**Hand-over note: 14-pin relay socket for DIN rail**

The customer builds control panels and uses a miniature four-pole changeover relay with 14 blades. They need a passive socket that brings every blade out to its own screw terminal, so that a relay can be changed without touching a wire. It is a cheap product bought by the boxful, and price decides. Volume is 500,000 a year.

**Must fit**
- The relay: blades 2.6 x 0.5 mm, 6.4 long. There are three rows of four at 4.4 pitch (normally closed, normally open, common), then the coil pair 13.2 apart. The rows are 4.1, 6.3 and 6.35 apart.
- 35 mm rail to IEC 60715, both TH 35-7.5 and TH 35-15, with lips 1 or 1.5 thick. It goes on by hand and comes off with a screwdriver, at 12 N or less.
- Alternatively a flat panel, with two M4 screws.
- One or two wires up to 1.5 mm² per terminal (1.7 mm across when stranded).
- Leave a place for relay hold-down clips, sold separately.

**Limits**
- 85 long, 33 wide and 35 high without the relay, also while it is being released. 60 g at most.

**Duty**
- 250 V AC, 5 A per path, in cabinets up to 55 °C. No more than 1 W lost with all four poles loaded.
- 3 mm through air between any two circuits, and 4 mm over surfaces from coil to contacts.
- Plastic that carries live metal must be V-0.
- Finger-safe, IP20.
- Plugging or pulling the relay can put 130 N on the socket.
- Terminals are tightened to 0.5 N m, and careless fitters reach 0.7. Loosened screws must not fall out.

**Design reasoning**

**What the brief really asks**

Three demands pull against each other: 14 screws, a 33 mm width, and 3 mm of air between circuits whose blades stand only 4.4 apart. Two loads matter. The relay can push or pull with 130 N, which must reach the rail, and each screw brings 0.5 N m, at worst 0.7, into a small piece of plastic.

**Fourteen screws in 33 mm**

Seven terminals abreast at each end would have 33 / 7 = 4.7 mm each, less than the 5 mm head of an M3 screw. So I use two tiers. Four screws per end stand at 7.1 pitch, 20.3 from the middle, with three more 9.4 further out and 11.8 lower. The upper wires pass over the lower shrouds. The missing fourth place below leaves a corner at each end for an M4 panel screw. The body becomes 73.4 x 29.5 x 32.8 mm.

**Keeping the paths apart**

A circuit board could join blades to screws, but 2.3 mm tracks at 4.4 pitch leave 2.1 mm between them, and a board has no place for walls. I choose separate brass strips, 2.3 x 0.5, with moulded walls between them. The section is 1.15 mm², so 5 A gives 4.3 A/mm². I estimate 2.7 milliohms for the longest path, which is 5² x 0.0027 = 68 mW.

The outer strips follow the side walls and the common inner ones run beside a centre wall. Strips 2 and 3 go down inside a walled chimney. Strips 6 and 7 must pass it, so they run on edge and take 0.5 of width instead of 2.3.

The riser of strip 1 stands only 3.0 from the edge of strip 6, and likewise 4 and 7. The bottom plate has a wall at each place, and the way round it is 3.4.

The barriers between the wires rise 1 above the shoulder in front of the shrouds. Level with it, they would leave 2.8 of air between neighbouring screws both backed right out. Over the higher barriers I estimate 4.5.

**Gripping a 0.5 mm blade**

Each strip carries a tulip contact of phosphor bronze, 0.35 thick and 2.4 wide. Brass throughout would save a weld, but the leaves must stay springy in a warm cabinet, and the strip only has to conduct. The throat is 0.03, so a blade moves each leaf about 0.23. I estimate 2.6 N per leaf. With a lever of 5.3 the stress is 6 x 2.6 x 5.3 / (2.4 x 0.35²) = 280 MPa.

The mouth slopes at about 20 degrees. With friction of 0.3, spreading all 28 leaves takes 28 x 2.6 x 0.74 = 54 N, well under 130. A funnel in the deck guides each blade. Its exit is 1.0 wide and the tulip's mouth 1.6, so the blade cannot land outside the leaves.

**A screw that opens fully and stays in**

An M3 x 5 screw pulls a clamp plate down on the wire, with the strip's pad between wire and nut. At 0.5 N m it clamps with about 0.5 / (0.2 x 0.003) = 830 N. The nut stands 0.1 proud of the plastic, so only metal is squeezed.

Backed out, the screw lifts its plate 3.6 mm, until the plate meets the shroud. If the thread still held there, the screw would jack the housing off its base. The tip therefore leaves the nut 0.2 of travel earlier and the screw turns free. The plate, closed round the screw's neck, is too wide for the 5.3 access hole.

Nuts laid straight into the housing would mean 14 loose nuts, strips and screws in an upturned box. Instead, four moulded carriers hold three or four terminals each as one handled set. Two cheeks, about 2 thick, take each nut's torque: 0.5 N m over 5.2 mm is 96 N at each end of the nut. The thin partitions between poles carry none of it.

**Holding the rail**

Two fixed hooks on the base, helped by the same profile in the housing's side walls, go behind one lip and a sprung slider behind the other. A moulded spring arm would save two pieces. At 1 % strain an arm 1.5 thick needs about 18 mm to move the 1.5 that clears the lip, and that would fit. But it would stay bent on the rail and relax at 55 °C, so I use an acetal slider with a stainless coil spring.

The spring has 12 working coils of 0.4 wire on a 2.2 mean diameter, which gives 1.75 N/mm. That is 4.0 N at rest and 8.2 N at the full 2.4 travel. The rail holds the slider 0.3 off its stop, so the spring grips with 4.6 N. A 45 degree ramp opens the slider as the socket is pressed on.

The slot for the lip is 1.6 high, which suits a 1.5 lip. On a 1 mm lip the socket has 0.6 of play at the hooks and up to 0.8 at the slider, which itself can drop by up to 0.2 in its guide.

**Closing the box**

A bottom plate carries the hooks and the slider's guide, and has a post under every tulip. Four barbs latch it over ledges in the housing. Flexing arms will not do: even over their full 4.9 height, 1.3 thick arms moved 0.6 would strain 3 x 1.3 x 0.6 / (2 x 4.9²) = 5 %, too much for glass-filled plastic. The arms stay stiff and the housing's long side walls spring instead. The strain in these walls is still to be worked out.

A 130 N pull on the barbs gives 130 / (4 x 2.05 x 0.58) = 27 MPa on average. The blades' centre lies 3.2 toward the hooks, so these take about 0.6 of the pull. On the plate's two hooks alone that is 78 x 1.5 x 6 / (2 x 3 x 1.9²) = 32 MPa at their roots. The 1.15 wall behind them bends more: if 6 mm of it helps each hook, it sees 39 x 2.1 x 6 / (6 x 1.15²) = 62 MPa. The slider's nose takes at most half: 65 x 1.2 x 6 / (14 x 1.4²) = 17 MPa.

**Tools for half a million a year**

- Housing, plate and carriers are injection moulded in PBT-GF30 V0, with 0.5 degree of draft and outer walls of 1.15. The housing needs a slide at each end for the wire bays, and side cores for the hooks in its walls and the clip pockets' windows. Pins reaching down through notches in the upper shrouds form the latch ledges, so these need no side core. The plate needs a slide at one end for the grooves that guide the slider.
- The slider is a straight-pull moulding.
- Strips come from progressive dies, with inner bend radii of 0.6. Tulips are stamped, then closed over a mandrel that sets the throat. Both are silver-plated.
- Screws and nuts are cold-headed and clamp plates stamped, all in zinc-plated steel.
- The spring is coiled with closed ends.

**Order of assembly**

1. Set each tulip's dimple in the hole of its strip and weld it there. Coin a clamp plate onto each screw.
2. Press the nuts into the carriers, lay in the strips and run in the screws.
3. Load the two upper sets into the upturned housing, then the two lower ones.
4. Lay the spring in the slider and hold it short with a blade. Drop the slider's tabs through the gaps in the upturned plate's guide, 3.3 outward of rest, and let go.
5. Press the plate in until it latches. The housing's end wall now keeps the slider from returning to the gaps.
6. Test continuity, insulation and rail fit.

**Check against the brief**

- Size: met. 80.4 x 29.5 x 32.8 with the slider drawn right out.
- Mass: to be weighed. I estimate 22.2 cm³ of PBT at about 1.65 g/cm³, which is 37 g, and 22 g of metal and acetal. The resulting 59 g is very close to the limit.
- Relay pattern: met; funnels and contacts stand on the given rows and columns.
- Both rails: they fit as drawn, with up to 0.8 of play on thin lips but only 1.6 - 1.5 = 0.1 to spare on thick ones. The slot's tolerance must be settled before the tools are cut.
- Release at 12 N: 8.2 N from the spring; friction to be tested.
- Going on by hand: I estimate 6.6 x 1.3 / 0.7 = 12 N at the slider's ramp with friction of 0.3, to be tested.
- M4 panel screws and clips: met for screw heads up to 7 across, with two slots 5 x 4.5 and two bridged pockets.
- Two 1.5 mm² wires: room met only as drawn, with 3.22 - 1.5 = 1.72 on each side of the screw for a 1.7 conductor. The bay's width needs a tolerance that keeps this. Pull-out to be tested, above all with one wire, which loads the plate on one side.
- Captive screws: met. The plate is at least 5.4 wide under the 5.3 hole, and its own 2.55 hole holds back the 3 mm thread.
- 130 N: to be tested; the worked stresses reach 62 MPa.
- 0.5 N m: to be tested. I estimate 53 MPa at the cheek's root.
- 0.7 N m: to be tested, since a split cheek lets the nut turn under a live wire. Cheeks 1.5 thick would see about 130 MPa, the plastic's strength. At 2 thick the estimate is 130 x (1.5 / 2)² = 73 MPa, for 8 x 0.5 = 4 more length.
- 3 mm of air: missed at the relay's blades, and inside the socket once tolerances count. On edge, strips 6 and 7 stand 2.3 high in a gap of 8.5, which leaves (8.5 - 2.3) / 2 = 3.1 above and below them. The 0.1 to spare is too little for moulded and bent parts. All sizes are to be worked out with the tolerances. Where the relay meets the deck, neighbouring blades leave only 4.4 - 2.6 = 1.8, a plain miss. The relay's pattern fixes this, so the buyer must be asked for another relay or a ruling on this joint; it stays open.
- 4 mm from coil to contacts: estimated 4.4, to be tested. This is basic insulation, not reinforced.
- 1 W: estimated 0.7 W, to be tested.
- 55 °C: to be tested.
- V-0: met for all plastic that carries live metal. The acetal slider carries none.
- IP20: to be tested, with screws tightened and backed right out. The shrouds stand 4.6 above the shoulder, so that a backed-out head lies 2.5 deep. With 2 less it would stop only 0.5 below the rim, where a fingertip can reach it. Tightened heads lie more than 4.5 deep. Unused screws must be run in.
- Cost: not costed. Pieces, tools and assembly must be priced before release, since price decides.

**Too little air**

The model below has no allowance for tolerance in its air gaps, and the relay's blades leave only 1.8 at the deck. No tool may be cut for it until the gaps are worked out and drawn and the buyer has settled the matter of the blades, for this air guards against shock and flashover.

design.py (build123d, millimetres) builds the pieces and their assembly, and ends with product, the parts list, where each made piece names the folder of its shop programs. Its other words: bodies: what moves as one, the first standing still; joins: how the copies of a body hold; joints: a tree, each at 0 in the pose drawn; stops: copies that meet at the end of a range; couples: gears, screws, belts and cables; springs: their two ends; order: each copy with the way it comes from, and how far; show: about six seconds of the product at work; set: formed after fitting; yearly: how many are made in a year; spec: the ratings, loads, sizes and flows of such a product; tools: tool points with their payload.

FILE: design.py
"""14-pin relay socket for a 35 mm rail. The slider end is +x."""
from math import copysign, cos, radians, sin, sqrt, tan

from build123d import *


DRAFT = 0.5  # moulded sizes hold at the parting line
WALL = 1.15
PLAY = 0.1
RUN = 0.2  # running clearance
LAND = 0.5  # least step or overlap
UP, DOWN = [0, 0, 1], [0, 0, -1]

# Housing; x and y from the middle
END_X, SIDE_Y = 36.7, 14.75
FOOT_Z, SHOULDER_Z, SHROUD_H = 6, 28.2, 4.6  # a backed-out screw's head lies 2.5 deep
DECK_X, DECK_Y, DECK_Z, DECK_T = 13.8, 10.7, 30, 1.4
DECK_HOLE_X, DECK_HOLE_D, DECK_HOLE_DEPTH, BOSS_T = 6.5, 3.4, 3, 0.9
EAR_X, EAR_Y, EAR_R, EAR_COVE = 25.7, 7.7, 1.5, 3
MOUNT_X, MOUNT_Y, MOUNT_L, MOUNT_D = 30.5, 11.25, 5, 4.5  # slots for M4 panel screws with heads of 7
EAR_CORE_X, EAR_CORE = 3.8, (1, 2.4)
FIN_CHAMFER = 1.3
CLIP_X, CLIP_LUG_W, CLIP_W, CLIP_WINDOW_W = 7.4, 6.6, 4.3, 2.3  # pockets for hold-down clips
CLIP_SLOT_Y, CLIP_RECESS_Y = (11.3, 12.4), 13.5
CLIP_FLOOR_Z, CLIP_BRIDGE_Z = 23.2, 27.5

# Relay with 14 blades 2.6 x 0.5 x 6.4: columns at 4.4, rows 4.1, 6.3 and 6.35 apart
COLUMN_PITCH = 4.4
COLUMNS = [(i - 1.5) * COLUMN_PITCH for i in range(4)]
NC_X = -9.75
NO_X = NC_X + 4.1
COMMON_X = NO_X + 6.3
COIL_X = COMMON_X + 6.35
SLOT = (1.9, 3.1)
SLOT_EXIT = (1, 2.85)  # narrower than the tulip's mouth

# Terminal bays; the lower tier repeats the upper, one step out and down
BAY_PITCH = 7.1
BAYS = [(i - 1.5) * BAY_PITCH for i in range(4)]
UPPER_X, PAD_Z = 20.3, 23  # screw axis, underside of the pad
STEP_X, STEP_Z = 9.4, 11.8
LOWER_X = UPPER_X + STEP_X
UPPER, LOWER = (UPPER_X, 0), (LOWER_X, STEP_Z)
ACCESS_D, BAY_W, NOTCH_Y = 5.3, 6.2, (11.6, 13.5)
SHROUD_BACK, FIN_FRONT = 4.75, 7.3  # from the screw axis
FIN_RISE = 1  # the barriers stand so far above the shoulder in front of the shrouds
SHROUD_FRONT = 3.7
SILL_FRONT, SILL_Z, BAY_BACK = 5.3, 23.4, 2.95
WIRE_WAY = [(23.7, 3), (24.15, 3.22), (24.55, 3.22), (25.2, 3)]  # height, half width: passes a 1.7 conductor each side of the screw
SHAFT_L, SHAFT_W = 8.8, 6.5
INNER_Y, SHAFT_Y = SIDE_Y - WALL, BAYS[3] + SHAFT_W / 2

# Inner walls: 3 of clearance between all circuits, and 4 of creepage from the coil
ROOM_X, CELL, CELL_BLOCK = 15.35, (4.8, 3.4), (-13.8, 11, -9.3, 9.3)
NC_BLOCK, CHIMNEY = (-13.8, -7.2, -9.95, 9.95), (-13.6, -4.4, -4.6, 4.6)  # round the risers of 1 and 4, and of 2 and 3
CENTRE_Z, CHIMNEY_Z, SKIRT_Z, PARTITION_Z = 8.5, 12, 17.3, 18.8  # their lower edges
PASSAGE_W = 3.1  # slots for the leads

# Terminal number: end, tier, bay, blade row, blade column
TERMINALS = {
    **{1 + i: (-1, LOWER, BAYS[3 - i], NC_X, COLUMNS[3 - i]) for i in range(3)},
    4: (1, LOWER, BAYS[0], NC_X, COLUMNS[0]),
    **{5 + i: (-1, UPPER, BAYS[3 - i], NO_X, COLUMNS[3 - i]) for i in range(4)},
    **{9 + i: (1, UPPER, BAYS[3 - i], COMMON_X, COLUMNS[3 - i]) for i in range(4)},
    13: (1, LOWER, BAYS[2], COIL_X, COLUMNS[3]),
    14: (1, LOWER, BAYS[1], COIL_X, COLUMNS[0]),
}

# Strips
STRIP_T, STRIP_W, BEND_R, CORNER_R = 0.5, 2.3, 0.6, 0.3
PAD_BACK, PAD_FRONT, PAD_W, PAD_VEE, PAD_HOLE = 3.65, 3, 5.9, 1.35, 3.2  # for M3 and 1.5 mm2 wire
PAD = [(-PAD_BACK, PAD_W / 2 - PAD_VEE), (PAD_VEE - PAD_BACK, PAD_W / 2), (PAD_FRONT, PAD_W / 2)]
LANE = 0.5  # the outer leads run so far outside their screws
SEAT_Z, RISER, DROP, SIDE_DROP = 20.2, 5.6, 1.8, 1.9  # under the tulip; cranks from screw and tulip
JOG = 1.5  # the inner lower strips end their jog so far before the crank
ON_EDGE, WEB_Y, WEB_Z = (6, 7), 1.4, 14.8  # these strips run on edge, so far beside the screw

# Tulip contacts; x from the blade
TULIP_T, TULIP_W, TULIP_R, TULIP_LEAD_IN = 0.35, 2.4, 0.7, 0.5
MOUTH, THROAT, HEEL = (-0.95, 0.95), (-0.16, 0.1), (-1.4, 3)  # corners of the two leaves
MOUTH_Z, THROAT_Z = 7.6, 5.3  # a 0.5 blade spreads the throat from 0.03
HEEL_X = 0.6  # middle of the heel's flat
LEAVES = [list(zip(corners, (TULIP_T / 2, THROAT_Z, MOUTH_Z))) for corners in zip(HEEL, THROAT, MOUTH)]
TULIP = LEAVES[0][::-1] + LEAVES[1]
DIMPLE_D, DIMPLE_H = 0.8, 0.2  # it locates the heel in a hole of the strip and is the weld's projection
FACING = {n: -1 if row == NC_X else 1 for n, (*_, row, _) in TERMINALS.items()}
SEATS = {n: (row + FACING[n] * HEEL_X, column) for n, (*_, row, column) in TERMINALS.items()}

# M3 screw, clamp plate, nut and carrier
THREAD_D, THREAD_PITCH, SCREW_L, NECK_D, NECK_L, TIP = 3, 0.5, 5, 2.4, 0.9, 0.3
HEAD_D, HEAD_H, HEAD_RIM, HEAD_FLAT = 5, 2, 1.2, 3.2
CROSS, CROSS_W, CROSS_CORE, CROSS_DEPTH = 3, 0.7, 1.6, 1.3
DRIVE_W, DRIVE_DEPTH = 0.8, 0.7
WING = [(CROSS_CORE / sqrt(2) - CROSS_W / 2, CROSS_W / 2), (CROSS / 2, CROSS_W / 2)]
RECESS = [Vector(x, side * y).rotate(Axis.Z, 90 * i) for i in range(4) for side in (-1, 1) for x, y in WING[::-side]]
CLAMP_L, CLAMP_T, CLAMP_R, CLAMP_HOLE = 5.4, 0.8, 0.4, 2.55
CLAMP_FLAT, LIP_L, LIP_ANGLE = 4, 0.85, 20  # turned-down edges keep the wire against the screw
LIP = [(CLAMP_FLAT / 2, CLAMP_T / 2), (CLAMP_FLAT / 2 + LIP_L * cos(radians(LIP_ANGLE)), CLAMP_T / 2 - LIP_L * sin(radians(LIP_ANGLE)))]
CLAMP_Z = STRIP_T + CLAMP_T / 2 * cos(radians(LIP_ANGLE)) - LIP[1][1]  # over the nut, with the lips on the pad
COIN_D, COIN_DEPTH = (2.9, 4.2), 0.24  # this ring closes the hole round the screw's neck
NUT_L, NUT_W, NUT_T, NUT_R = 4.4, 5.8, 2.4, 0.3
CRUSH, CRUSH_R = 0.04, 0.3  # four ribs hold each nut by friction
CARRIER_L, TOWER_W, WELL_D = 8.4, 6, 3.4  # leaves cheeks of 2 beside the nut
# The head rises into its access hole, and the tip leaves the nut 0.2 before the clamp plate meets the shroud
SCREW_LIFT = SHOULDER_Z - PAD_Z - CLAMP_Z - CLAMP_T

# Rail foot for IEC 60715 TH 35-7.5 and TH 35-15
RAIL_X, RAIL_Z, LIP_SLOT = 17.7, 3.6, 1.6
CATCH_Z = RAIL_Z - LIP_SLOT
HOOK_X, HOOK_HEEL, HOOK_TIP, HOOK_Y, HOOK_W = -15.7, 0.1, 1.1, 6.2, 3
HOOK = [(-RAIL_X, HOOK_HEEL), (HOOK_X, HOOK_TIP), (HOOK_X, HOOK_TIP + LAND), (HOOK_X - LAND, CATCH_Z), (-RAIL_X, CATCH_Z)]

# Bottom plate
FLOOR_Z = RAIL_Z + 1.2
CARRIER_H, BAR_T = PAD_Z - STEP_Z - NUT_T - FLOOR_Z, PARTITION_Z - PLAY - STEP_Z - FLOOR_Z
PLATE_X, PLATE_Y = END_X - WALL - RUN, SHAFT_Y - RUN
POST_D, RIB_T, RIB_Y, KEEL_H, BARRIER_X = 2, 1.1, 8.9, 5.5, 5
LATCH_X, LATCH_W = 14.7, 2.5  # in line with the shrouds' notches
LEDGE_Y, LEDGE_Z = 12.4, 7.2  # ledges on the side walls
ARM_W, ARM_T, BARB, BARB_H = 6, 1.3, 0.8, 2.5  # latch arm; reach and height of its barb

# Slider and spring
SLIDER_Y, SLIDER_W, SLIDER_T, TRAVEL = BAYS[1], 14, 3.3, 2.4
NOSE_X, NOSE_L = 15.8, 1.2  # the rail's edge holds the slider 0.3 off its stop, so the spring grips the rail
RAMP_L, RAMP_ANGLE = 1.8, 45
GRIP = [(RUN, 8), (2.7, 8), (2.7, 5.9), (4.6, 2.6)]  # half the head, from the housing's end
EYE = [(1.1, 3.8), (2.2, 3.4), (2.4, 2), (3.5, 1.1)]
GRIP_R, EYE_R, EYE_DEPTH = 0.9, 0.4, 2
TAB_L, TAB_W, TAB_Z = 3, 1, 1.9
TAB_X = (RAIL_X + PLAY, END_X - WALL - TRAVEL - TAB_L)  # the outer tabs end the travel on the housing's wall
FITTING = TAB_L + 0.3  # before the housing is on, the tabs pass the guide's gaps so far outward
GUIDE_X = TAB_X[1] + FITTING - RUN
LUG_X, LUG_L, LUG_W = 29.5, 1.6, 6
SPRING_D, SPRING_WIRE, SPRING_L, SPRING_FREE, SPRING_COILS = 2.6, 0.4, 10.5, 12.8, 12
SPRING_Z, SPRING_SLIT = 2.1, 1.6


def around(x, y, length, width):
    """The span (x0, x1, y0, y1) of a rectangle about a point."""
    return x - length / 2, x + length / 2, y - width / 2, y + width / 2


def both_ends(*spans):
    return [tuple(end * v for v in span) for span in spans for end in (1, -1)]


def both_sides(*spans):
    return [(x0, x1, side * y0, side * y1) for x0, x1, y0, y1 in spans for side in (1, -1)]


def blocks(spans, z0, z1, mode=Mode.ADD, taper=DRAFT):
    """Sketches rectangles at z0 and extrudes them to z1, narrowing by the draft."""
    plane = Plane.XY.offset(z0)
    with BuildPart(mode=Mode.PRIVATE) as feature:
        for x0, x1, y0, y1 in spans:
            with BuildSketch(plane), Locations(((x0 + x1) / 2, (y0 + y1) / 2)):
                Rectangle(abs(x1 - x0), abs(y1 - y0))
        extrude(amount=abs(z1 - z0), taper=taper)
        if z1 < z0:
            mirror(about=plane, mode=Mode.REPLACE)
    add(feature.part, mode=mode)


def symmetric(half):
    Polygon(*[(x, -y) for x, y in half], *reversed(half), align=None)


def band(plane, points, thickness, width, radius=BEND_R):
    """Sheet bent along a centre line, standing out equally to both sides of the plane."""
    with BuildSketch(plane) as section:
        with BuildLine():
            FilletPolyline(*points, radius=radius + thickness / 2)
        trace(line_width=thickness)
    extrude(section.sketch, width / 2, both=True)


CLIP_WINDOWS = both_ends((CLIP_X - CLIP_WINDOW_W / 2, CLIP_X + CLIP_WINDOW_W / 2, CLIP_SLOT_Y[1] - PLAY, SIDE_Y))
HOOK_WINDOWS = both_sides((-RAIL_X, HOOK_X + RUN, HOOK_Y - HOOK_W / 2 - RUN, HOOK_Y + HOOK_W / 2 + RUN))
GUIDE_Y = SLIDER_W / 2 + RUN
TIERS = [(*UPPER, BAYS), (*LOWER, BAYS[:3])]


def latches(y0, y1, width=LATCH_W):
    return both_ends(*both_sides((LATCH_X - width / 2, LATCH_X + width / 2, y0, y1)))


def wire_bay(ledge):
    """The room between two barriers, about its screw."""
    with BuildPart(mode=Mode.PRIVATE) as part:
        for start, z in (-BAY_BACK, SILL_Z), (SILL_FRONT, ledge):
            with BuildSketch(Plane.XY.offset(z)):
                symmetric([(start, BAY_W / 2 - (FIN_FRONT - start) * tan(radians(DRAFT))), (FIN_FRONT, BAY_W / 2)])
            extrude(amount=SHOULDER_Z - z)
        with BuildSketch(Plane.ZY.offset(-FIN_FRONT)):
            symmetric(WIRE_WAY)
        extrude(amount=FIN_FRONT + BAY_BACK)
        with BuildSketch(Plane.XY.offset(SHOULDER_Z)):
            Circle(ACCESS_D / 2)
        extrude(amount=SHROUD_H)
    return part.part


def housing_outside():
    """The housing before it is hollowed from below."""
    top = SHOULDER_Z + SHROUD_H
    with BuildPart() as part:
        # Foot, with the corner of each ear rounded
        with BuildSketch() as foot:
            Rectangle(2 * END_X, 2 * SIDE_Y)
            fillet([v for v in foot.vertices() if v.X * v.Y > 0], EAR_R)
        extrude(amount=FOOT_Z, taper=DRAFT)
        # Stepped body, chamfered where the barriers end
        for x, y, z in (EAR_X, SIDE_Y, SHOULDER_Z), (UPPER_X + FIN_FRONT, EAR_Y + PLAY, SHOULDER_Z), (END_X, EAR_Y, SHOULDER_Z - STEP_Z):
            with BuildPart(mode=Mode.PRIVATE) as step:
                blocks([(-1, x, -SIDE_Y, y)], 0, z)
                chamfer(step.edges().group_by(Axis.Z)[-1].sort_by(Axis.X)[-1], FIN_CHAMFER)
            with PolarLocations(0, 2):
                add(step.part)
        # Cove round each panel screw
        with BuildPart(mode=Mode.PRIVATE) as cove:
            blocks([(EAR_X - 1, EAR_X + EAR_COVE - 1, EAR_Y - 1, EAR_Y + EAR_COVE - 1)], 0, top - STEP_Z)
            with Locations((EAR_X + EAR_COVE - RUN, EAR_Y + EAR_COVE - RUN, top / 2)):
                Cone(EAR_COVE, EAR_COVE + top * tan(radians(DRAFT)), top, mode=Mode.SUBTRACT)
        with PolarLocations(0, 2):
            add(cove.part)
        # Finger shrouds with access holes, and wire bays between the barriers
        for (x, down, bays), ledge in zip(TIERS, (top - STEP_Z, FOOT_Z)):
            blocks(both_ends((x - SHROUD_BACK, x + SHROUD_FRONT, -SIDE_Y, EAR_Y if down else SIDE_Y)), 0, top - down)
            bay = wire_bay(ledge + down)
            with PolarLocations(0, 2), Locations(*[(x, y, -down) for y in bays]):
                add(bay, mode=Mode.SUBTRACT)
            # The barriers rise higher in front of the shrouds
            fins = [around(x + SHROUD_FRONT, y + BAY_PITCH / 2, 2 * (SILL_FRONT - SHROUD_FRONT), BAY_PITCH - BAY_W - PLAY) for y in bays[:-1]]
            blocks(both_ends(*fins), SHOULDER_Z - down, SHOULDER_Z - down + FIN_RISE)
        # Notches in the upper shrouds, which go on down to the latch ledges
        blocks(both_ends(*both_sides((LATCH_X, UPPER_X - ACCESS_D / 4, *NOTCH_Y))), top, SHOULDER_Z, Mode.SUBTRACT)
        blocks(latches(*NOTCH_Y), top, LEDGE_Z, Mode.SUBTRACT)
        # Relay deck, with a funnel for each blade
        blocks([(-DECK_X, DECK_X, -DECK_Y, DECK_Y)], SHOULDER_Z, DECK_Z)
        with BuildPart(mode=Mode.PRIVATE) as funnel:
            for z, size in (DECK_Z, SLOT), (DECK_Z - DECK_T, SLOT_EXIT):
                with BuildSketch(Plane.XY.offset(z)):
                    Rectangle(*size)
            loft(ruled=True)
        with Locations(*[terminal[3:] for terminal in TERMINALS.values()]):
            add(funnel.part, mode=Mode.SUBTRACT)
        with Locations((DECK_HOLE_X, 0, DECK_Z)):
            Hole(DECK_HOLE_D / 2, DECK_HOLE_DEPTH)
        # Bridged clip pockets
        blocks(both_ends((CLIP_X - CLIP_LUG_W / 2 - RUN, CLIP_X + CLIP_LUG_W / 2 + RUN, DECK_Y - LAND, SIDE_Y)), 0, DECK_Z)
        for y in CLIP_SLOT_Y, (CLIP_RECESS_Y, SIDE_Y):
            blocks(both_ends((CLIP_X - CLIP_W / 2, CLIP_X + CLIP_W / 2, *y)), DECK_Z, CLIP_FLOOR_Z, Mode.SUBTRACT)
        blocks(CLIP_WINDOWS, CLIP_FLOOR_Z, CLIP_BRIDGE_Z, Mode.SUBTRACT, 0)
    return part.part


def housing_hollow():
    """The room inside the housing, open below."""
    centre = COLUMNS[2] - CELL[1] / 2
    over_pad, over_seat = PAD_Z + STRIP_T + PLAY, SEAT_Z + STRIP_T + PLAY
    with BuildPart() as part:
        # Two rooms beside the unbroken centre wall, less the block of cells and the clip pockets' bosses
        blocks([around(0, 0, 2 * UPPER_X, 2 * INNER_Y)], 0, CENTRE_Z)
        for x, z in (UPPER_X, SKIRT_Z), (ROOM_X, SHOULDER_Z - WALL):
            blocks(both_sides((-x, x, centre, INNER_Y)), 0, z)
        blocks(both_sides((COIL_X, DECK_X - WALL, centre, CELL_BLOCK[3])), 0, DECK_Z - DECK_T)
        blocks([CELL_BLOCK, NC_BLOCK], DECK_Z, SKIRT_Z, Mode.SUBTRACT)
        blocks([CHIMNEY], SKIRT_Z, CHIMNEY_Z, Mode.SUBTRACT)
        blocks(both_ends((CLIP_X - CLIP_LUG_W / 2, CLIP_X + CLIP_LUG_W / 2, CELL_BLOCK[3] - LAND, SIDE_Y)), DECK_Z, CLIP_FLOOR_Z - WALL, Mode.SUBTRACT)
        # Cells for the tulips, a boss under the deck's hole, and passages for the strips
        blocks([around(SEATS[n][0], y, *CELL) for n in (1, 5, 9, 13) for y in COLUMNS], 0, DECK_Z - DECK_T)
        with BuildSketch(Plane.XY.offset(DECK_Z)), Locations((DECK_HOLE_X, 0)):
            Circle(DECK_HOLE_D / 2 + BOSS_T)
        extrude(amount=-DECK_HOLE_DEPTH - BOSS_T, mode=Mode.SUBTRACT)
        blocks(both_sides((COMMON_X, DECK_X, centre, centre + CELL[1]),
                          *[around(SEATS[n][0], COLUMNS[3] + reach / 2, PASSAGE_W, reach)
                            for n, reach in ((1, SIDE_DROP + STRIP_T + PLAY), (5, CELL[1]), (9, CELL[1]))]), 0, over_seat)
        # A pocket for each carrier, a shaft for each tower, whose roof covers the pad's tail, and a slot for each lead
        for x, down, bays in TIERS:
            blocks(both_ends((x - SHAFT_L / 2, x + SHAFT_L / 2, -SHAFT_Y, bays[-1] + SHAFT_W / 2)), -down, PARTITION_Z - down)
            shafts = [around(x, y, SHAFT_L, SHAFT_W) for y in bays]
            slots = [around(x - SHAFT_L / 2, y + lead_y(y, down), PASSAGE_W, PASSAGE_W) for y in bays]
            blocks(both_ends(*shafts, *slots), -down, over_pad - down)
        # Seat and latch ledges for the bottom plate
        blocks(both_ends((UPPER_X, END_X - WALL, -SHAFT_Y, BAYS[2] + SHAFT_W / 2)), 0, FLOOR_Z)
        blocks(latches(NOTCH_Y[0], INNER_Y, 2 * LATCH_W), 0, over_pad)
        blocks(latches(LEDGE_Y, SIDE_Y), SHOULDER_Z + SHROUD_H, FLOOR_Z + PLAY, Mode.SUBTRACT)
        # Mounting slots, and coring under the ears
        with BuildSketch(), Locations((MOUNT_X, MOUNT_Y), (-MOUNT_X, -MOUNT_Y)):
            SlotOverall(MOUNT_L, MOUNT_D)
        extrude(amount=FOOT_Z, taper=DRAFT)
        blocks(both_ends(*[around(MOUNT_X + x, MOUNT_Y, *EAR_CORE) for x in (EAR_CORE_X, -EAR_CORE_X)]), 0, FOOT_Z / 2)
        # Doorway for the slider, and the rail channel with its hook
        blocks([(LOWER_X, END_X + 1, SLIDER_Y - GUIDE_Y, SLIDER_Y + GUIDE_Y)], 0, RAIL_Z)
        with BuildSketch(Plane.XZ):
            Polygon((-RAIL_X, 0), (RAIL_X, 0), (RAIL_X, RAIL_Z), (-RAIL_X, RAIL_Z), *reversed(HOOK), align=None)
        extrude(amount=SIDE_Y + 1, both=True)
    return part.part


def make_housing():
    outside, hollow = housing_outside(), housing_hollow()
    with BuildPart() as part:
        add(outside)
        add(hollow, mode=Mode.SUBTRACT)
    return part.part


def guide_grooves():
    # The slider's tabs run in these
    with BuildPart() as part:
        with BuildSketch(Plane.YZ.offset(GUIDE_X + PLAY)), Locations((SLIDER_Y, RAIL_Z)):
            with GridLocations(2 * GUIDE_Y, 0, 2, 1):
                Rectangle(2 * (TAB_W + PLAY), RAIL_Z - TAB_Z + RUN, align=(Align.CENTER, Align.MAX))
        extrude(amount=RAIL_X - GUIDE_X - RUN, taper=DRAFT)
    return part.part


def make_bottom_plate():
    grooves = guide_grooves()
    notch_x, notch_y = UPPER_X + SHAFT_L / 2 - RUN, BAYS[2] + SHAFT_W / 2 - RUN  # clears the ears
    waist = UPPER_X - SHAFT_L / 2 + RUN
    with BuildPart() as part:
        # Floor and two cored feet, with the rail channel between them
        blocks([around(0, 0, 2 * UPPER_X, 2 * (INNER_Y - RUN)),
                *both_ends((waist, notch_x, -PLATE_Y, PLATE_Y), (waist, PLATE_X, -PLATE_Y, notch_y))], FLOOR_Z, 0)
        blocks([(-RAIL_X, RAIL_X, -SIDE_Y, SIDE_Y),
                (WALL - PLATE_X, -RAIL_X - WALL, WALL - notch_y, PLATE_Y - WALL),
                *both_ends((RAIL_X + WALL, notch_x - WALL, notch_y, PLATE_Y - WALL))], 0, RAIL_Z, Mode.SUBTRACT)
        # Fixed hooks, each under a window
        with BuildSketch(Plane.XZ.offset(HOOK_Y), Plane.XZ.offset(-HOOK_Y)):
            Polygon(*HOOK, (-RAIL_X - LAND, CATCH_Z), (-RAIL_X - LAND, HOOK_HEEL), align=None)
        extrude(amount=HOOK_W / 2, both=True)
        blocks(HOOK_WINDOWS, CATCH_Z, FLOOR_Z, Mode.SUBTRACT, 0)
        # Slider guide: channel, grooves, gaps for the tabs, and the lug that seats the spring and stops the slider
        blocks([(0, END_X, SLIDER_Y - GUIDE_Y, SLIDER_Y + GUIDE_Y), (GUIDE_X, END_X, -SIDE_Y, SIDE_Y),
                around(TAB_X[0] + TAB_L / 2 + FITTING, SLIDER_Y, TAB_L + 2 * RUN, 2 * (GUIDE_Y + TAB_W + PLAY))], 0, RAIL_Z, Mode.SUBTRACT)
        add(grooves, mode=Mode.SUBTRACT)
        blocks([around(LUG_X + LUG_L / 2, SLIDER_Y, LUG_L, LUG_W)], RAIL_Z, LAND, taper=0)
        # A post under each tulip; ribs bear the upper carriers, keels stiffen the floor, a barrier parts strip 4 from the coil
        with BuildSketch(Plane.XY.offset(FLOOR_Z)), Locations(*SEATS.values()):
            Circle(POST_D / 2)
        extrude(amount=SEAT_Z - FLOOR_Z, taper=DRAFT)
        ribs = [(RAIL_X + RUN, notch_x - PLAY, y - RIB_T / 2, y + RIB_T / 2) for y in (-RIB_Y, 0, RIB_Y)]
        barrier = (BARRIER_X, *ribs[0][1:]), around(SEATS[14][0], (COLUMNS[0] - RIB_Y) / 2, RIB_T, RIB_Y + COLUMNS[0])
        blocks([*both_ends(*ribs), *barrier], FLOOR_Z, FLOOR_Z + STEP_Z)
        # Walls between the risers of strips 1 and 4 and the edges of 6 and 7; they reach up into the cells
        blocks([around(*SEATS[n], CELL[0] - 2 * RUN, RIB_T) for n in (1, 4)], FLOOR_Z, SEAT_Z - PLAY)
        blocks(both_sides(around(0, RIB_Y, 2 * UPPER_X, RIB_T)), FLOOR_Z, FLOOR_Z + KEEL_H)
        # Four short latch arms, each barb over a slot in the rim; the housing's side walls spring over them
        blocks(latches(LEDGE_Y, SIDE_Y, LATCH_W + 2 * RUN), 0, FLOOR_Z, Mode.SUBTRACT, 0)
        back, tip, top = LEDGE_Y - ARM_T, LEDGE_Y + BARB, LEDGE_Z + BARB_H
        blocks(latches(back, LEDGE_Y, ARM_W), FLOOR_Z, LEDGE_Z, taper=0)
        with BuildSketch(Plane.YZ.offset(LATCH_X), Plane.YZ.offset(-LATCH_X)):
            Polygon((back, LEDGE_Z), (tip, LEDGE_Z), (tip, LEDGE_Z + LAND), (LEDGE_Y, top), (back, top), align=None)
            mirror(about=Plane.YZ)
        extrude(amount=LATCH_W / 2, both=True)
    return part.part


def make_slider():
    """Its origin lies on the floor, at the housing's end."""
    top, nose, lug = SLIDER_T, NOSE_X - END_X, LUG_X - END_X
    with BuildPart() as part:
        # Bar, and the head with its screwdriver eye
        with BuildSketch() as plan:
            symmetric([(nose, SLIDER_W / 2), (RUN, SLIDER_W / 2), *GRIP])
            fillet([v for v in plan.vertices() if v.X > LAND], GRIP_R)
        extrude(amount=SLIDER_T)
        with BuildSketch(Plane.XY.offset(top)) as eye:
            symmetric(EYE)
            fillet(eye.vertices(), EYE_R)
        extrude(amount=-EYE_DEPTH, mode=Mode.SUBTRACT)
        fillet([e for e in part.edges().filter_by(Plane.XY) if e.center().X > LAND], CORNER_R)
        # Nose: a step for the rail's lip above, a lead-in ramp below
        blocks([(nose, nose + NOSE_L, -SLIDER_W, SLIDER_W)], CATCH_Z, top, Mode.SUBTRACT, 0)
        with BuildSketch(Plane.XZ), Locations((nose, 0)):
            Polygon((0, 0), (RAMP_L, 0), (0, RAMP_L * tan(radians(RAMP_ANGLE))), align=None)
        extrude(amount=SLIDER_W, both=True, mode=Mode.SUBTRACT)
        blocks([around(x + TAB_L / 2 - END_X, 0, TAB_L, SLIDER_W + 2 * TAB_W) for x in TAB_X], TAB_Z, top, taper=0)
        # Window, whose outer edge rests on the lug, and the spring's trough
        blocks([(lug - FITTING - RUN, lug + LUG_L, -LUG_W / 2 - RUN, LUG_W / 2 + RUN),
                around(lug - SPRING_L / 2, 0, SPRING_L, SPRING_SLIT)], 0, top, Mode.SUBTRACT, 0)
        with BuildSketch(Plane.YZ.offset(lug - SPRING_L)):
            SlotCenterPoint((0, top), (0, SPRING_Z + PLAY), SPRING_D + RUN + PLAY)
        extrude(amount=SPRING_L, mode=Mode.SUBTRACT)
    return part.part


def make_spring():
    # The tube that the coils fill at their fitted length
    with BuildPart() as part:
        with BuildSketch():
            Circle(SPRING_D / 2)
            Circle(SPRING_D / 2 - SPRING_WIRE, mode=Mode.SUBTRACT)
        extrude(amount=SPRING_L)
    return part.part


def carrier(down, bays):
    """A bar of towers. Two cheeks, backed by the housing's shaft, grip each nut and take its torque; a nest above them keys the pad."""
    pad = CARRIER_H + NUT_T
    with BuildPart() as part:
        blocks([(-CARRIER_L / 2, CARRIER_L / 2, bays[0], bays[-1])], 0, BAR_T)
        blocks([around(0, y, CARRIER_L, TOWER_W) for y in bays], 0, pad + STRIP_T - PLAY)
        with BuildSketch(Plane.XY.offset(CARRIER_H)), Locations(*[(0, y) for y in bays]):
            Rectangle(NUT_L, SHAFT_W)
            with GridLocations(NUT_L + 2 * (CRUSH_R - CRUSH), WELL_D, 2, 2):
                Circle(CRUSH_R, mode=Mode.SUBTRACT)
        extrude(amount=NUT_T + STRIP_T, mode=Mode.SUBTRACT)
        # The nut stands proud of the nest's floor, so that no plastic is clamped
        for y in bays:
            nest = strip_plan([(0, lead_y(y, down)), (-RISER, lead_y(y, down))])
            extrude(Pos(0, y, pad - PLAY) * nest, STRIP_T, UP, mode=Mode.SUBTRACT)
        with Locations(*[(0, y) for y in bays]):
            Hole(WELL_D / 2)
    return part.part


def make_upper_carrier():
    return carrier(*TIERS[0][1:])


def make_lower_carrier():
    return carrier(*TIERS[1][1:])


def lead_y(bay, down):
    """How far beside its screw a lead leaves the pad."""
    if abs(bay) > BAY_PITCH:
        return copysign(LANE, bay)
    return 0 if down else copysign(COLUMNS[2], bay) - bay


def route(number):
    """A strip as seen from its screw, +x toward the wire: centre line in plan, cranked axis, the crank's place and rise."""
    end, (x, down), bay, _, column = TERMINALS[number]
    out, lane = copysign(1, end * bay), lead_y(end * bay, down)
    seat_x, seat_y, rise = end * SEATS[number][0] - x, end * (column - bay), SEAT_Z - PAD_Z + down
    crank = ("x", seat_x + DROP) if down else ("x", -RISER)
    if abs(bay) > BAY_PITCH:  # along the side wall, then inward
        line = [(0, lane), (seat_x, lane), (seat_x, seat_y - out * STRIP_W / 2)]
        crank = ("y", seat_y + out * SIDE_DROP) if down else crank
    elif down:  # from the middle of the bay, for creepage, with a jog to the contact
        line = [(0, 0), (crank[1] + JOG + abs(seat_y), 0), (crank[1] + JOG, seat_y), (seat_x - STRIP_W / 2, seat_y)]
    else:  # beside the centre wall
        line = [(0, lane), (seat_x - STRIP_W / 2, lane)]
    return line, *crank, rise


def strip_plan(line):
    """The screw pad and its lead, from above."""
    with BuildSketch(mode=Mode.PRIVATE) as plan:
        with BuildLine(mode=Mode.PRIVATE):
            centre_line = Polyline(*line)
            width = Line((0, line[0][1] - STRIP_W / 2), (0, line[0][1] + STRIP_W / 2))
        sweep(width, centre_line, transition=Transition.RIGHT)
        symmetric(PAD)
        fillet([v for v in plan.vertices() if v.X < 0], CORNER_R)
        Circle(PAD_HOLE / 2, mode=Mode.SUBTRACT)
    return plan.sketch


def cranked_strip(number):
    line, axis, at, rise = route(number)
    plan, z = strip_plan(line), STRIP_T / 2
    far = copysign(2 * END_X, at)
    profile = [(-far, z), (at, z), (at, z + rise), (far, z + rise)]
    with BuildPart() as part:
        if axis == "x":
            band(Plane.XZ, profile, STRIP_T, 2 * BAY_PITCH)
        else:
            band(Plane.YZ.offset(line[-1][0]), profile, STRIP_T, PAD_W)
            blocks([(line[-1][0] + PAD_W / 2, PAD_FRONT, -PAD_W, PAD_W)], 0, STRIP_T, taper=0)
        extrude(plan, STEP_Z, both=True, mode=Mode.INTERSECT)
    return part.part


def edge_strip(number):
    """It dives, runs on edge past the normally closed contacts and comes up behind its own."""
    line, _, riser, rise = route(number)
    (tip, lane), plan, z, low = line[-1], strip_plan(line), STRIP_T / 2, WEB_Z - PAD_Z
    drop, web, edge = tip + STRIP_W / 2 - DROP, copysign(WEB_Y, -lane), lane + copysign(STRIP_W / 2, lane)
    with BuildPart() as part:
        band(Plane.XZ, [(PAD_FRONT, z), (riser, z), (riser, low)], STRIP_T, 2 * BAY_PITCH)
        extrude(plan, STEP_Z, both=True, mode=Mode.INTERSECT)
        band(Plane.XY.offset(low + STRIP_W / 2), [(riser, edge), (riser, web), (drop, web), (drop, edge)], STRIP_T, STRIP_W)
        band(Plane.XZ.offset(-lane), [(drop, low), (drop, z + rise), (tip + STRIP_W, z + rise)], STRIP_T, STRIP_W)
    return part.part


def make_strip(number):
    strip = edge_strip(number) if number in ON_EDGE else cranked_strip(number)
    with BuildPart() as part:
        add(strip)
        with Locations(at_pad(number).inverse() * Pos(*SEATS[number], SEAT_Z + STRIP_T)):
            Hole(DIMPLE_D / 2, STRIP_T)
    return part.part


def make_tulip_contact():
    with BuildPart() as part:
        band(Plane.XZ, TULIP, TULIP_T, TULIP_W, TULIP_R)
        # Chamfered tips find the cell
        chamfer([e for e in part.edges() if abs(e.length - TULIP_T) < 0.01], TULIP_LEAD_IN)
        for z, mode in (0, Mode.ADD), (TULIP_T, Mode.SUBTRACT):
            with Locations((HEEL_X, 0, z - DIMPLE_H / 2)):
                Cone(DIMPLE_D / 2 - DIMPLE_H, DIMPLE_D / 2, DIMPLE_H, mode=mode)
    return part.part


def make_terminal_screw():
    r = THREAD_D / 2
    with BuildPart() as part:
        with BuildSketch(Plane.XZ):
            with BuildLine():
                Polyline((HEAD_FLAT / 2, HEAD_H), (0, HEAD_H), (0, -SCREW_L), (r - TIP, -SCREW_L), (r, TIP - SCREW_L), (r, -NECK_L),
                         (NECK_D / 2, -NECK_L), (NECK_D / 2, 0), (HEAD_D / 2, 0), (HEAD_D / 2, HEAD_RIM))
                RadiusArc((HEAD_FLAT / 2, HEAD_H), (HEAD_D / 2, HEAD_RIM), HEAD_H)
            make_face()
        revolve(axis=Axis.Z)
        # Combined cross and slot drive
        with BuildSketch(Plane.XY.offset(HEAD_H)):
            Polygon(*RECESS, align=None)
        extrude(amount=-CROSS_DEPTH, mode=Mode.SUBTRACT)
        blocks([around(0, 0, 2 * HEAD_D, DRIVE_W)], HEAD_H - DRIVE_DEPTH, HEAD_H, Mode.SUBTRACT, 0)
    return part.part


def make_clamp_plate():
    with BuildPart() as part:
        band(Plane.YZ, [(-y, z) for y, z in reversed(LIP)] + LIP, CLAMP_T, CLAMP_L, CLAMP_T)
        fillet([e for e in part.edges() if abs(e.length - CLAMP_T) < 0.01], CLAMP_R)
        Hole(CLAMP_HOLE / 2)
        with BuildSketch():
            Circle(COIN_D[1] / 2)
            Circle(COIN_D[0] / 2, mode=Mode.SUBTRACT)
        extrude(amount=COIN_DEPTH, both=True, mode=Mode.SUBTRACT)
    return part.part


def make_terminal_nut():
    with BuildPart() as part:
        with BuildSketch():
            RectangleRounded(NUT_L, NUT_W, NUT_R)
            Circle(THREAD_D / 2, mode=Mode.SUBTRACT)
        extrude(amount=NUT_T)
    return part.part


def at_pad(number, lift=0):
    """On a terminal's screw axis, so far above the underside of its pad."""
    end, (x, down), bay, *_ = TERMINALS[number]
    return Location((end * x, bay, PAD_Z - down + lift), (0, 0, 0 if end > 0 else 180))


if __name__ == "__main__":
    upper, lower, tulip = make_upper_carrier(), make_lower_carrier(), make_tulip_contact()
    screw, clamp, nut = make_terminal_screw(), make_clamp_plate(), make_terminal_nut()
    assembly = Compound(children=[
        Location() * make_housing(),  # Housing-1
        Location() * make_bottom_plate(),  # Bottom plate-1
        Location((END_X, SLIDER_Y, 0)) * make_slider(),  # Slider-1
        Location((LUG_X - SPRING_L, SLIDER_Y, SPRING_Z), (0, 90, 0)) * make_spring(),  # Spring-1
        *[Rot(Z=turn) * Location((UPPER_X, 0, FLOOR_Z + STEP_Z)) * upper for turn in (0, 180)],  # Upper carrier
        *[Rot(Z=turn) * Location((LOWER_X, 0, FLOOR_Z)) * lower for turn in (0, 180)],  # Lower carrier
        at_pad(1) * make_strip(1),  # Strip 1-1
        at_pad(2) * make_strip(2),  # Strip 2-1
        at_pad(3) * make_strip(3),  # Strip 3-1
        at_pad(4) * make_strip(4),  # Strip 4-1
        at_pad(5) * make_strip(5),  # Strip 5-1
        at_pad(6) * make_strip(6),  # Strip 6-1
        at_pad(7) * make_strip(7),  # Strip 7-1
        at_pad(8) * make_strip(8),  # Strip 8-1
        at_pad(9) * make_strip(9),  # Strip 9-1
        at_pad(10) * make_strip(10),  # Strip 10-1
        at_pad(11) * make_strip(11),  # Strip 11-1
        at_pad(12) * make_strip(12),  # Strip 12-1
        at_pad(13) * make_strip(13),  # Strip 13-1
        at_pad(14) * make_strip(14),  # Strip 14-1
        *[Location((*TERMINALS[n][3:], SEAT_Z + STRIP_T), (0, 0, 0 if FACING[n] > 0 else 180)) * tulip for n in TERMINALS],  # Tulip contact
        *[at_pad(n, -NUT_T) * nut for n in TERMINALS],  # Terminal nut
        *[at_pad(n, CLAMP_Z) * clamp for n in TERMINALS],  # Clamp plate
        *[at_pad(n, CLAMP_Z + CLAMP_T) * screw for n in TERMINALS],  # Terminal screw
    ])

OPEN = 360 * SCREW_LIFT / THREAD_PITCH
SETS = {"Upper carrier-1": (9, 10, 11, 12), "Upper carrier-2": (5, 6, 7, 8), "Lower carrier-1": (4, 13, 14), "Lower carrier-2": (1, 2, 3)}

product = {
    "name": "14-pin DIN rail relay socket",
    "yearly": 500000,
    "pieces": {
        **{name: {"folder": name.lower().replace(" ", "_"), "material": "PBT-GF30 V0", "finish": "#34363a plastic"}
           for name in ("Housing", "Bottom plate", "Upper carrier", "Lower carrier")},
        "Slider": {"folder": "slider", "material": "acetal (POM)", "finish": "#e08a2c plastic"},
        "Spring": {"folder": "spring", "material": "stainless steel 304", "finish": "stainless steel"},
        **{f"Strip {n}": {"folder": f"strip_{n}", "material": "brass C260", "finish": "silver"} for n in TERMINALS},
        "Tulip contact": {"folder": "tulip_contact", "material": "phosphor bronze", "finish": "silver"},
        "Clamp plate": {"folder": "clamp_plate", "material": "steel DC01", "finish": "zinc steel", "set": True},
        "Terminal screw": {"folder": "terminal_screw", "material": "bolt steel 23MnB4", "finish": "zinc steel",
                           "threads": [{"male": True, "d": THREAD_D, "pitch": THREAD_PITCH, "from": [0, 0, -NECK_L], "to": [0, 0, -SCREW_L]}]},
        "Terminal nut": {"folder": "terminal_nut", "material": "cold-heading steel C10C", "finish": "zinc steel",
                         "threads": [{"male": False, "d": THREAD_D, "pitch": THREAD_PITCH, "from": [0, 0, 0], "to": [0, 0, NUT_T]}]},
    },
    "bodies": {
        "frame": ["Housing-1"],
        "slider": ["Slider-1"],
        **{f"screw {n}": [f"Terminal screw-{n}"] for n in TERMINALS},
        **{f"clamp {n}": [f"Clamp plate-{n}"] for n in TERMINALS},
    },
    "joins": [
        ["Bottom plate-1", "Housing-1", "snap"],
        *[[f"Tulip contact-{n}", f"Strip {n}-1", "weld"] for n in TERMINALS],  # projection weld at the dimple, on an anvil through the tulip's open side
    ],
    "joints": [
        {"name": "release", "type": "slide", "on": "frame", "moves": "slider", "at": [LUG_X, SLIDER_Y, SPRING_Z], "axis": [1, 0, 0], "range": [0, TRAVEL]},
        *[{"name": f"lift {n}", "type": "slide", "on": "frame", "moves": f"clamp {n}", "at": at_pad(n).position, "axis": UP,
           "range": [0, SCREW_LIFT]} for n in TERMINALS],
        *[{"name": f"loosen {n}", "type": "hinge", "on": f"clamp {n}", "moves": f"screw {n}", "at": at_pad(n).position, "axis": UP,
           "range": [0, OPEN]} for n in TERMINALS],
    ],
    "couples": [{"follows": f"lift {n}", "drive": f"loosen {n}", "ratio": THREAD_PITCH / 360,
                 "between": [f"Terminal nut-{n}", f"Terminal screw-{n}"]} for n in TERMINALS],
    "stops": [
        {"joint": "release", "at": 0, "between": ["Slider-1", "Bottom plate-1"]},
        {"joint": "release", "at": TRAVEL, "between": ["Slider-1", "Housing-1"]},
        *[{"joint": f"lift {n}", "at": 0, "between": [f"Clamp plate-{n}", f"Strip {n}-1"]} for n in TERMINALS],
        *[{"joint": f"lift {n}", "at": SCREW_LIFT, "between": [f"Clamp plate-{n}", "Housing-1"]} for n in TERMINALS],
    ],
    "springs": [{"copy": "Spring-1", "from": ["frame", [LUG_X, SLIDER_Y, SPRING_Z]], "to": ["slider", [LUG_X - SPRING_L, SLIDER_Y, SPRING_Z]]}],
    "order": [
        {"put": ["Housing-1"]},
        *[{"group": f"contact {n}", "steps": [{"put": [f"Strip {n}-1"]}, {"put": [f"Tulip contact-{n}"], "from": UP, "travel": 10}]} for n in TERMINALS],
        *[{"group": f"screw {n}", "steps": [{"put": [f"Terminal screw-{n}"]}, {"put": [f"Clamp plate-{n}"], "from": DOWN, "travel": 10}]} for n in TERMINALS],
        *[{"group": f"set {k}", "steps": [
            {"put": [name]},
            {"put": [f"Terminal nut-{n}" for n in numbers], "from": UP, "travel": 10},
            *[{"put": [f"@{group} {n}"], "from": UP, "travel": 25} for group in ("contact", "screw") for n in numbers]]}
          for k, (name, numbers) in enumerate(SETS.items())],
        *[{"put": [f"@set {k}"], "from": DOWN, "travel": 35} for k in range(len(SETS))],
        # A blade through the slit holds the spring short while the tabs pass the gaps; let go, it drives the slider onto the lug
        {"group": "latch", "steps": [{"put": ["Slider-1"]}, {"put": ["Spring-1"], "from": UP, "travel": 10}]},
        {"group": "base", "steps": [{"put": ["Bottom plate-1"]}, {"put": ["@latch"], "path": [[FITTING, 0, 0], [0, 0, -10]]}]},
        {"put": ["@base"], "from": DOWN, "travel": 25},
    ],
    "show": [
        {"move": {"release": TRAVEL}, "seconds": 1},
        {"move": {"release": 0}, "seconds": 0.5},
        {"move": {f"loosen {n}": OPEN for n in (4, 11, 12, 14)}, "seconds": 2.2},
        {"move": {f"loosen {n}": 0 for n in (4, 11, 12, 14)}, "seconds": 2.2},
    ],
    "spec": {
        "size": [78, 29.5, 32.8], "volts": 250, "amps": 5, "hz": 50, "ka": 1, "watts_lost": 0.7, "ip": 20, "grams": 59,
        "mates": [["Bottom plate-1", "DIN foot", [0, SLIDER_Y, RAIL_Z], UP], ["Housing-1", "relay socket 14"]],
        "loads": [{"on": "Housing-1", "newtons": 130, "way": DOWN, "at": [0, 0, DECK_Z]}, {"joint": "loosen 12", "newton_metres": 0.7}],
        "swap": {"pull": UP, "grip": "Housing-1", "release": "release", "live": False, "tools": True},
    },
}
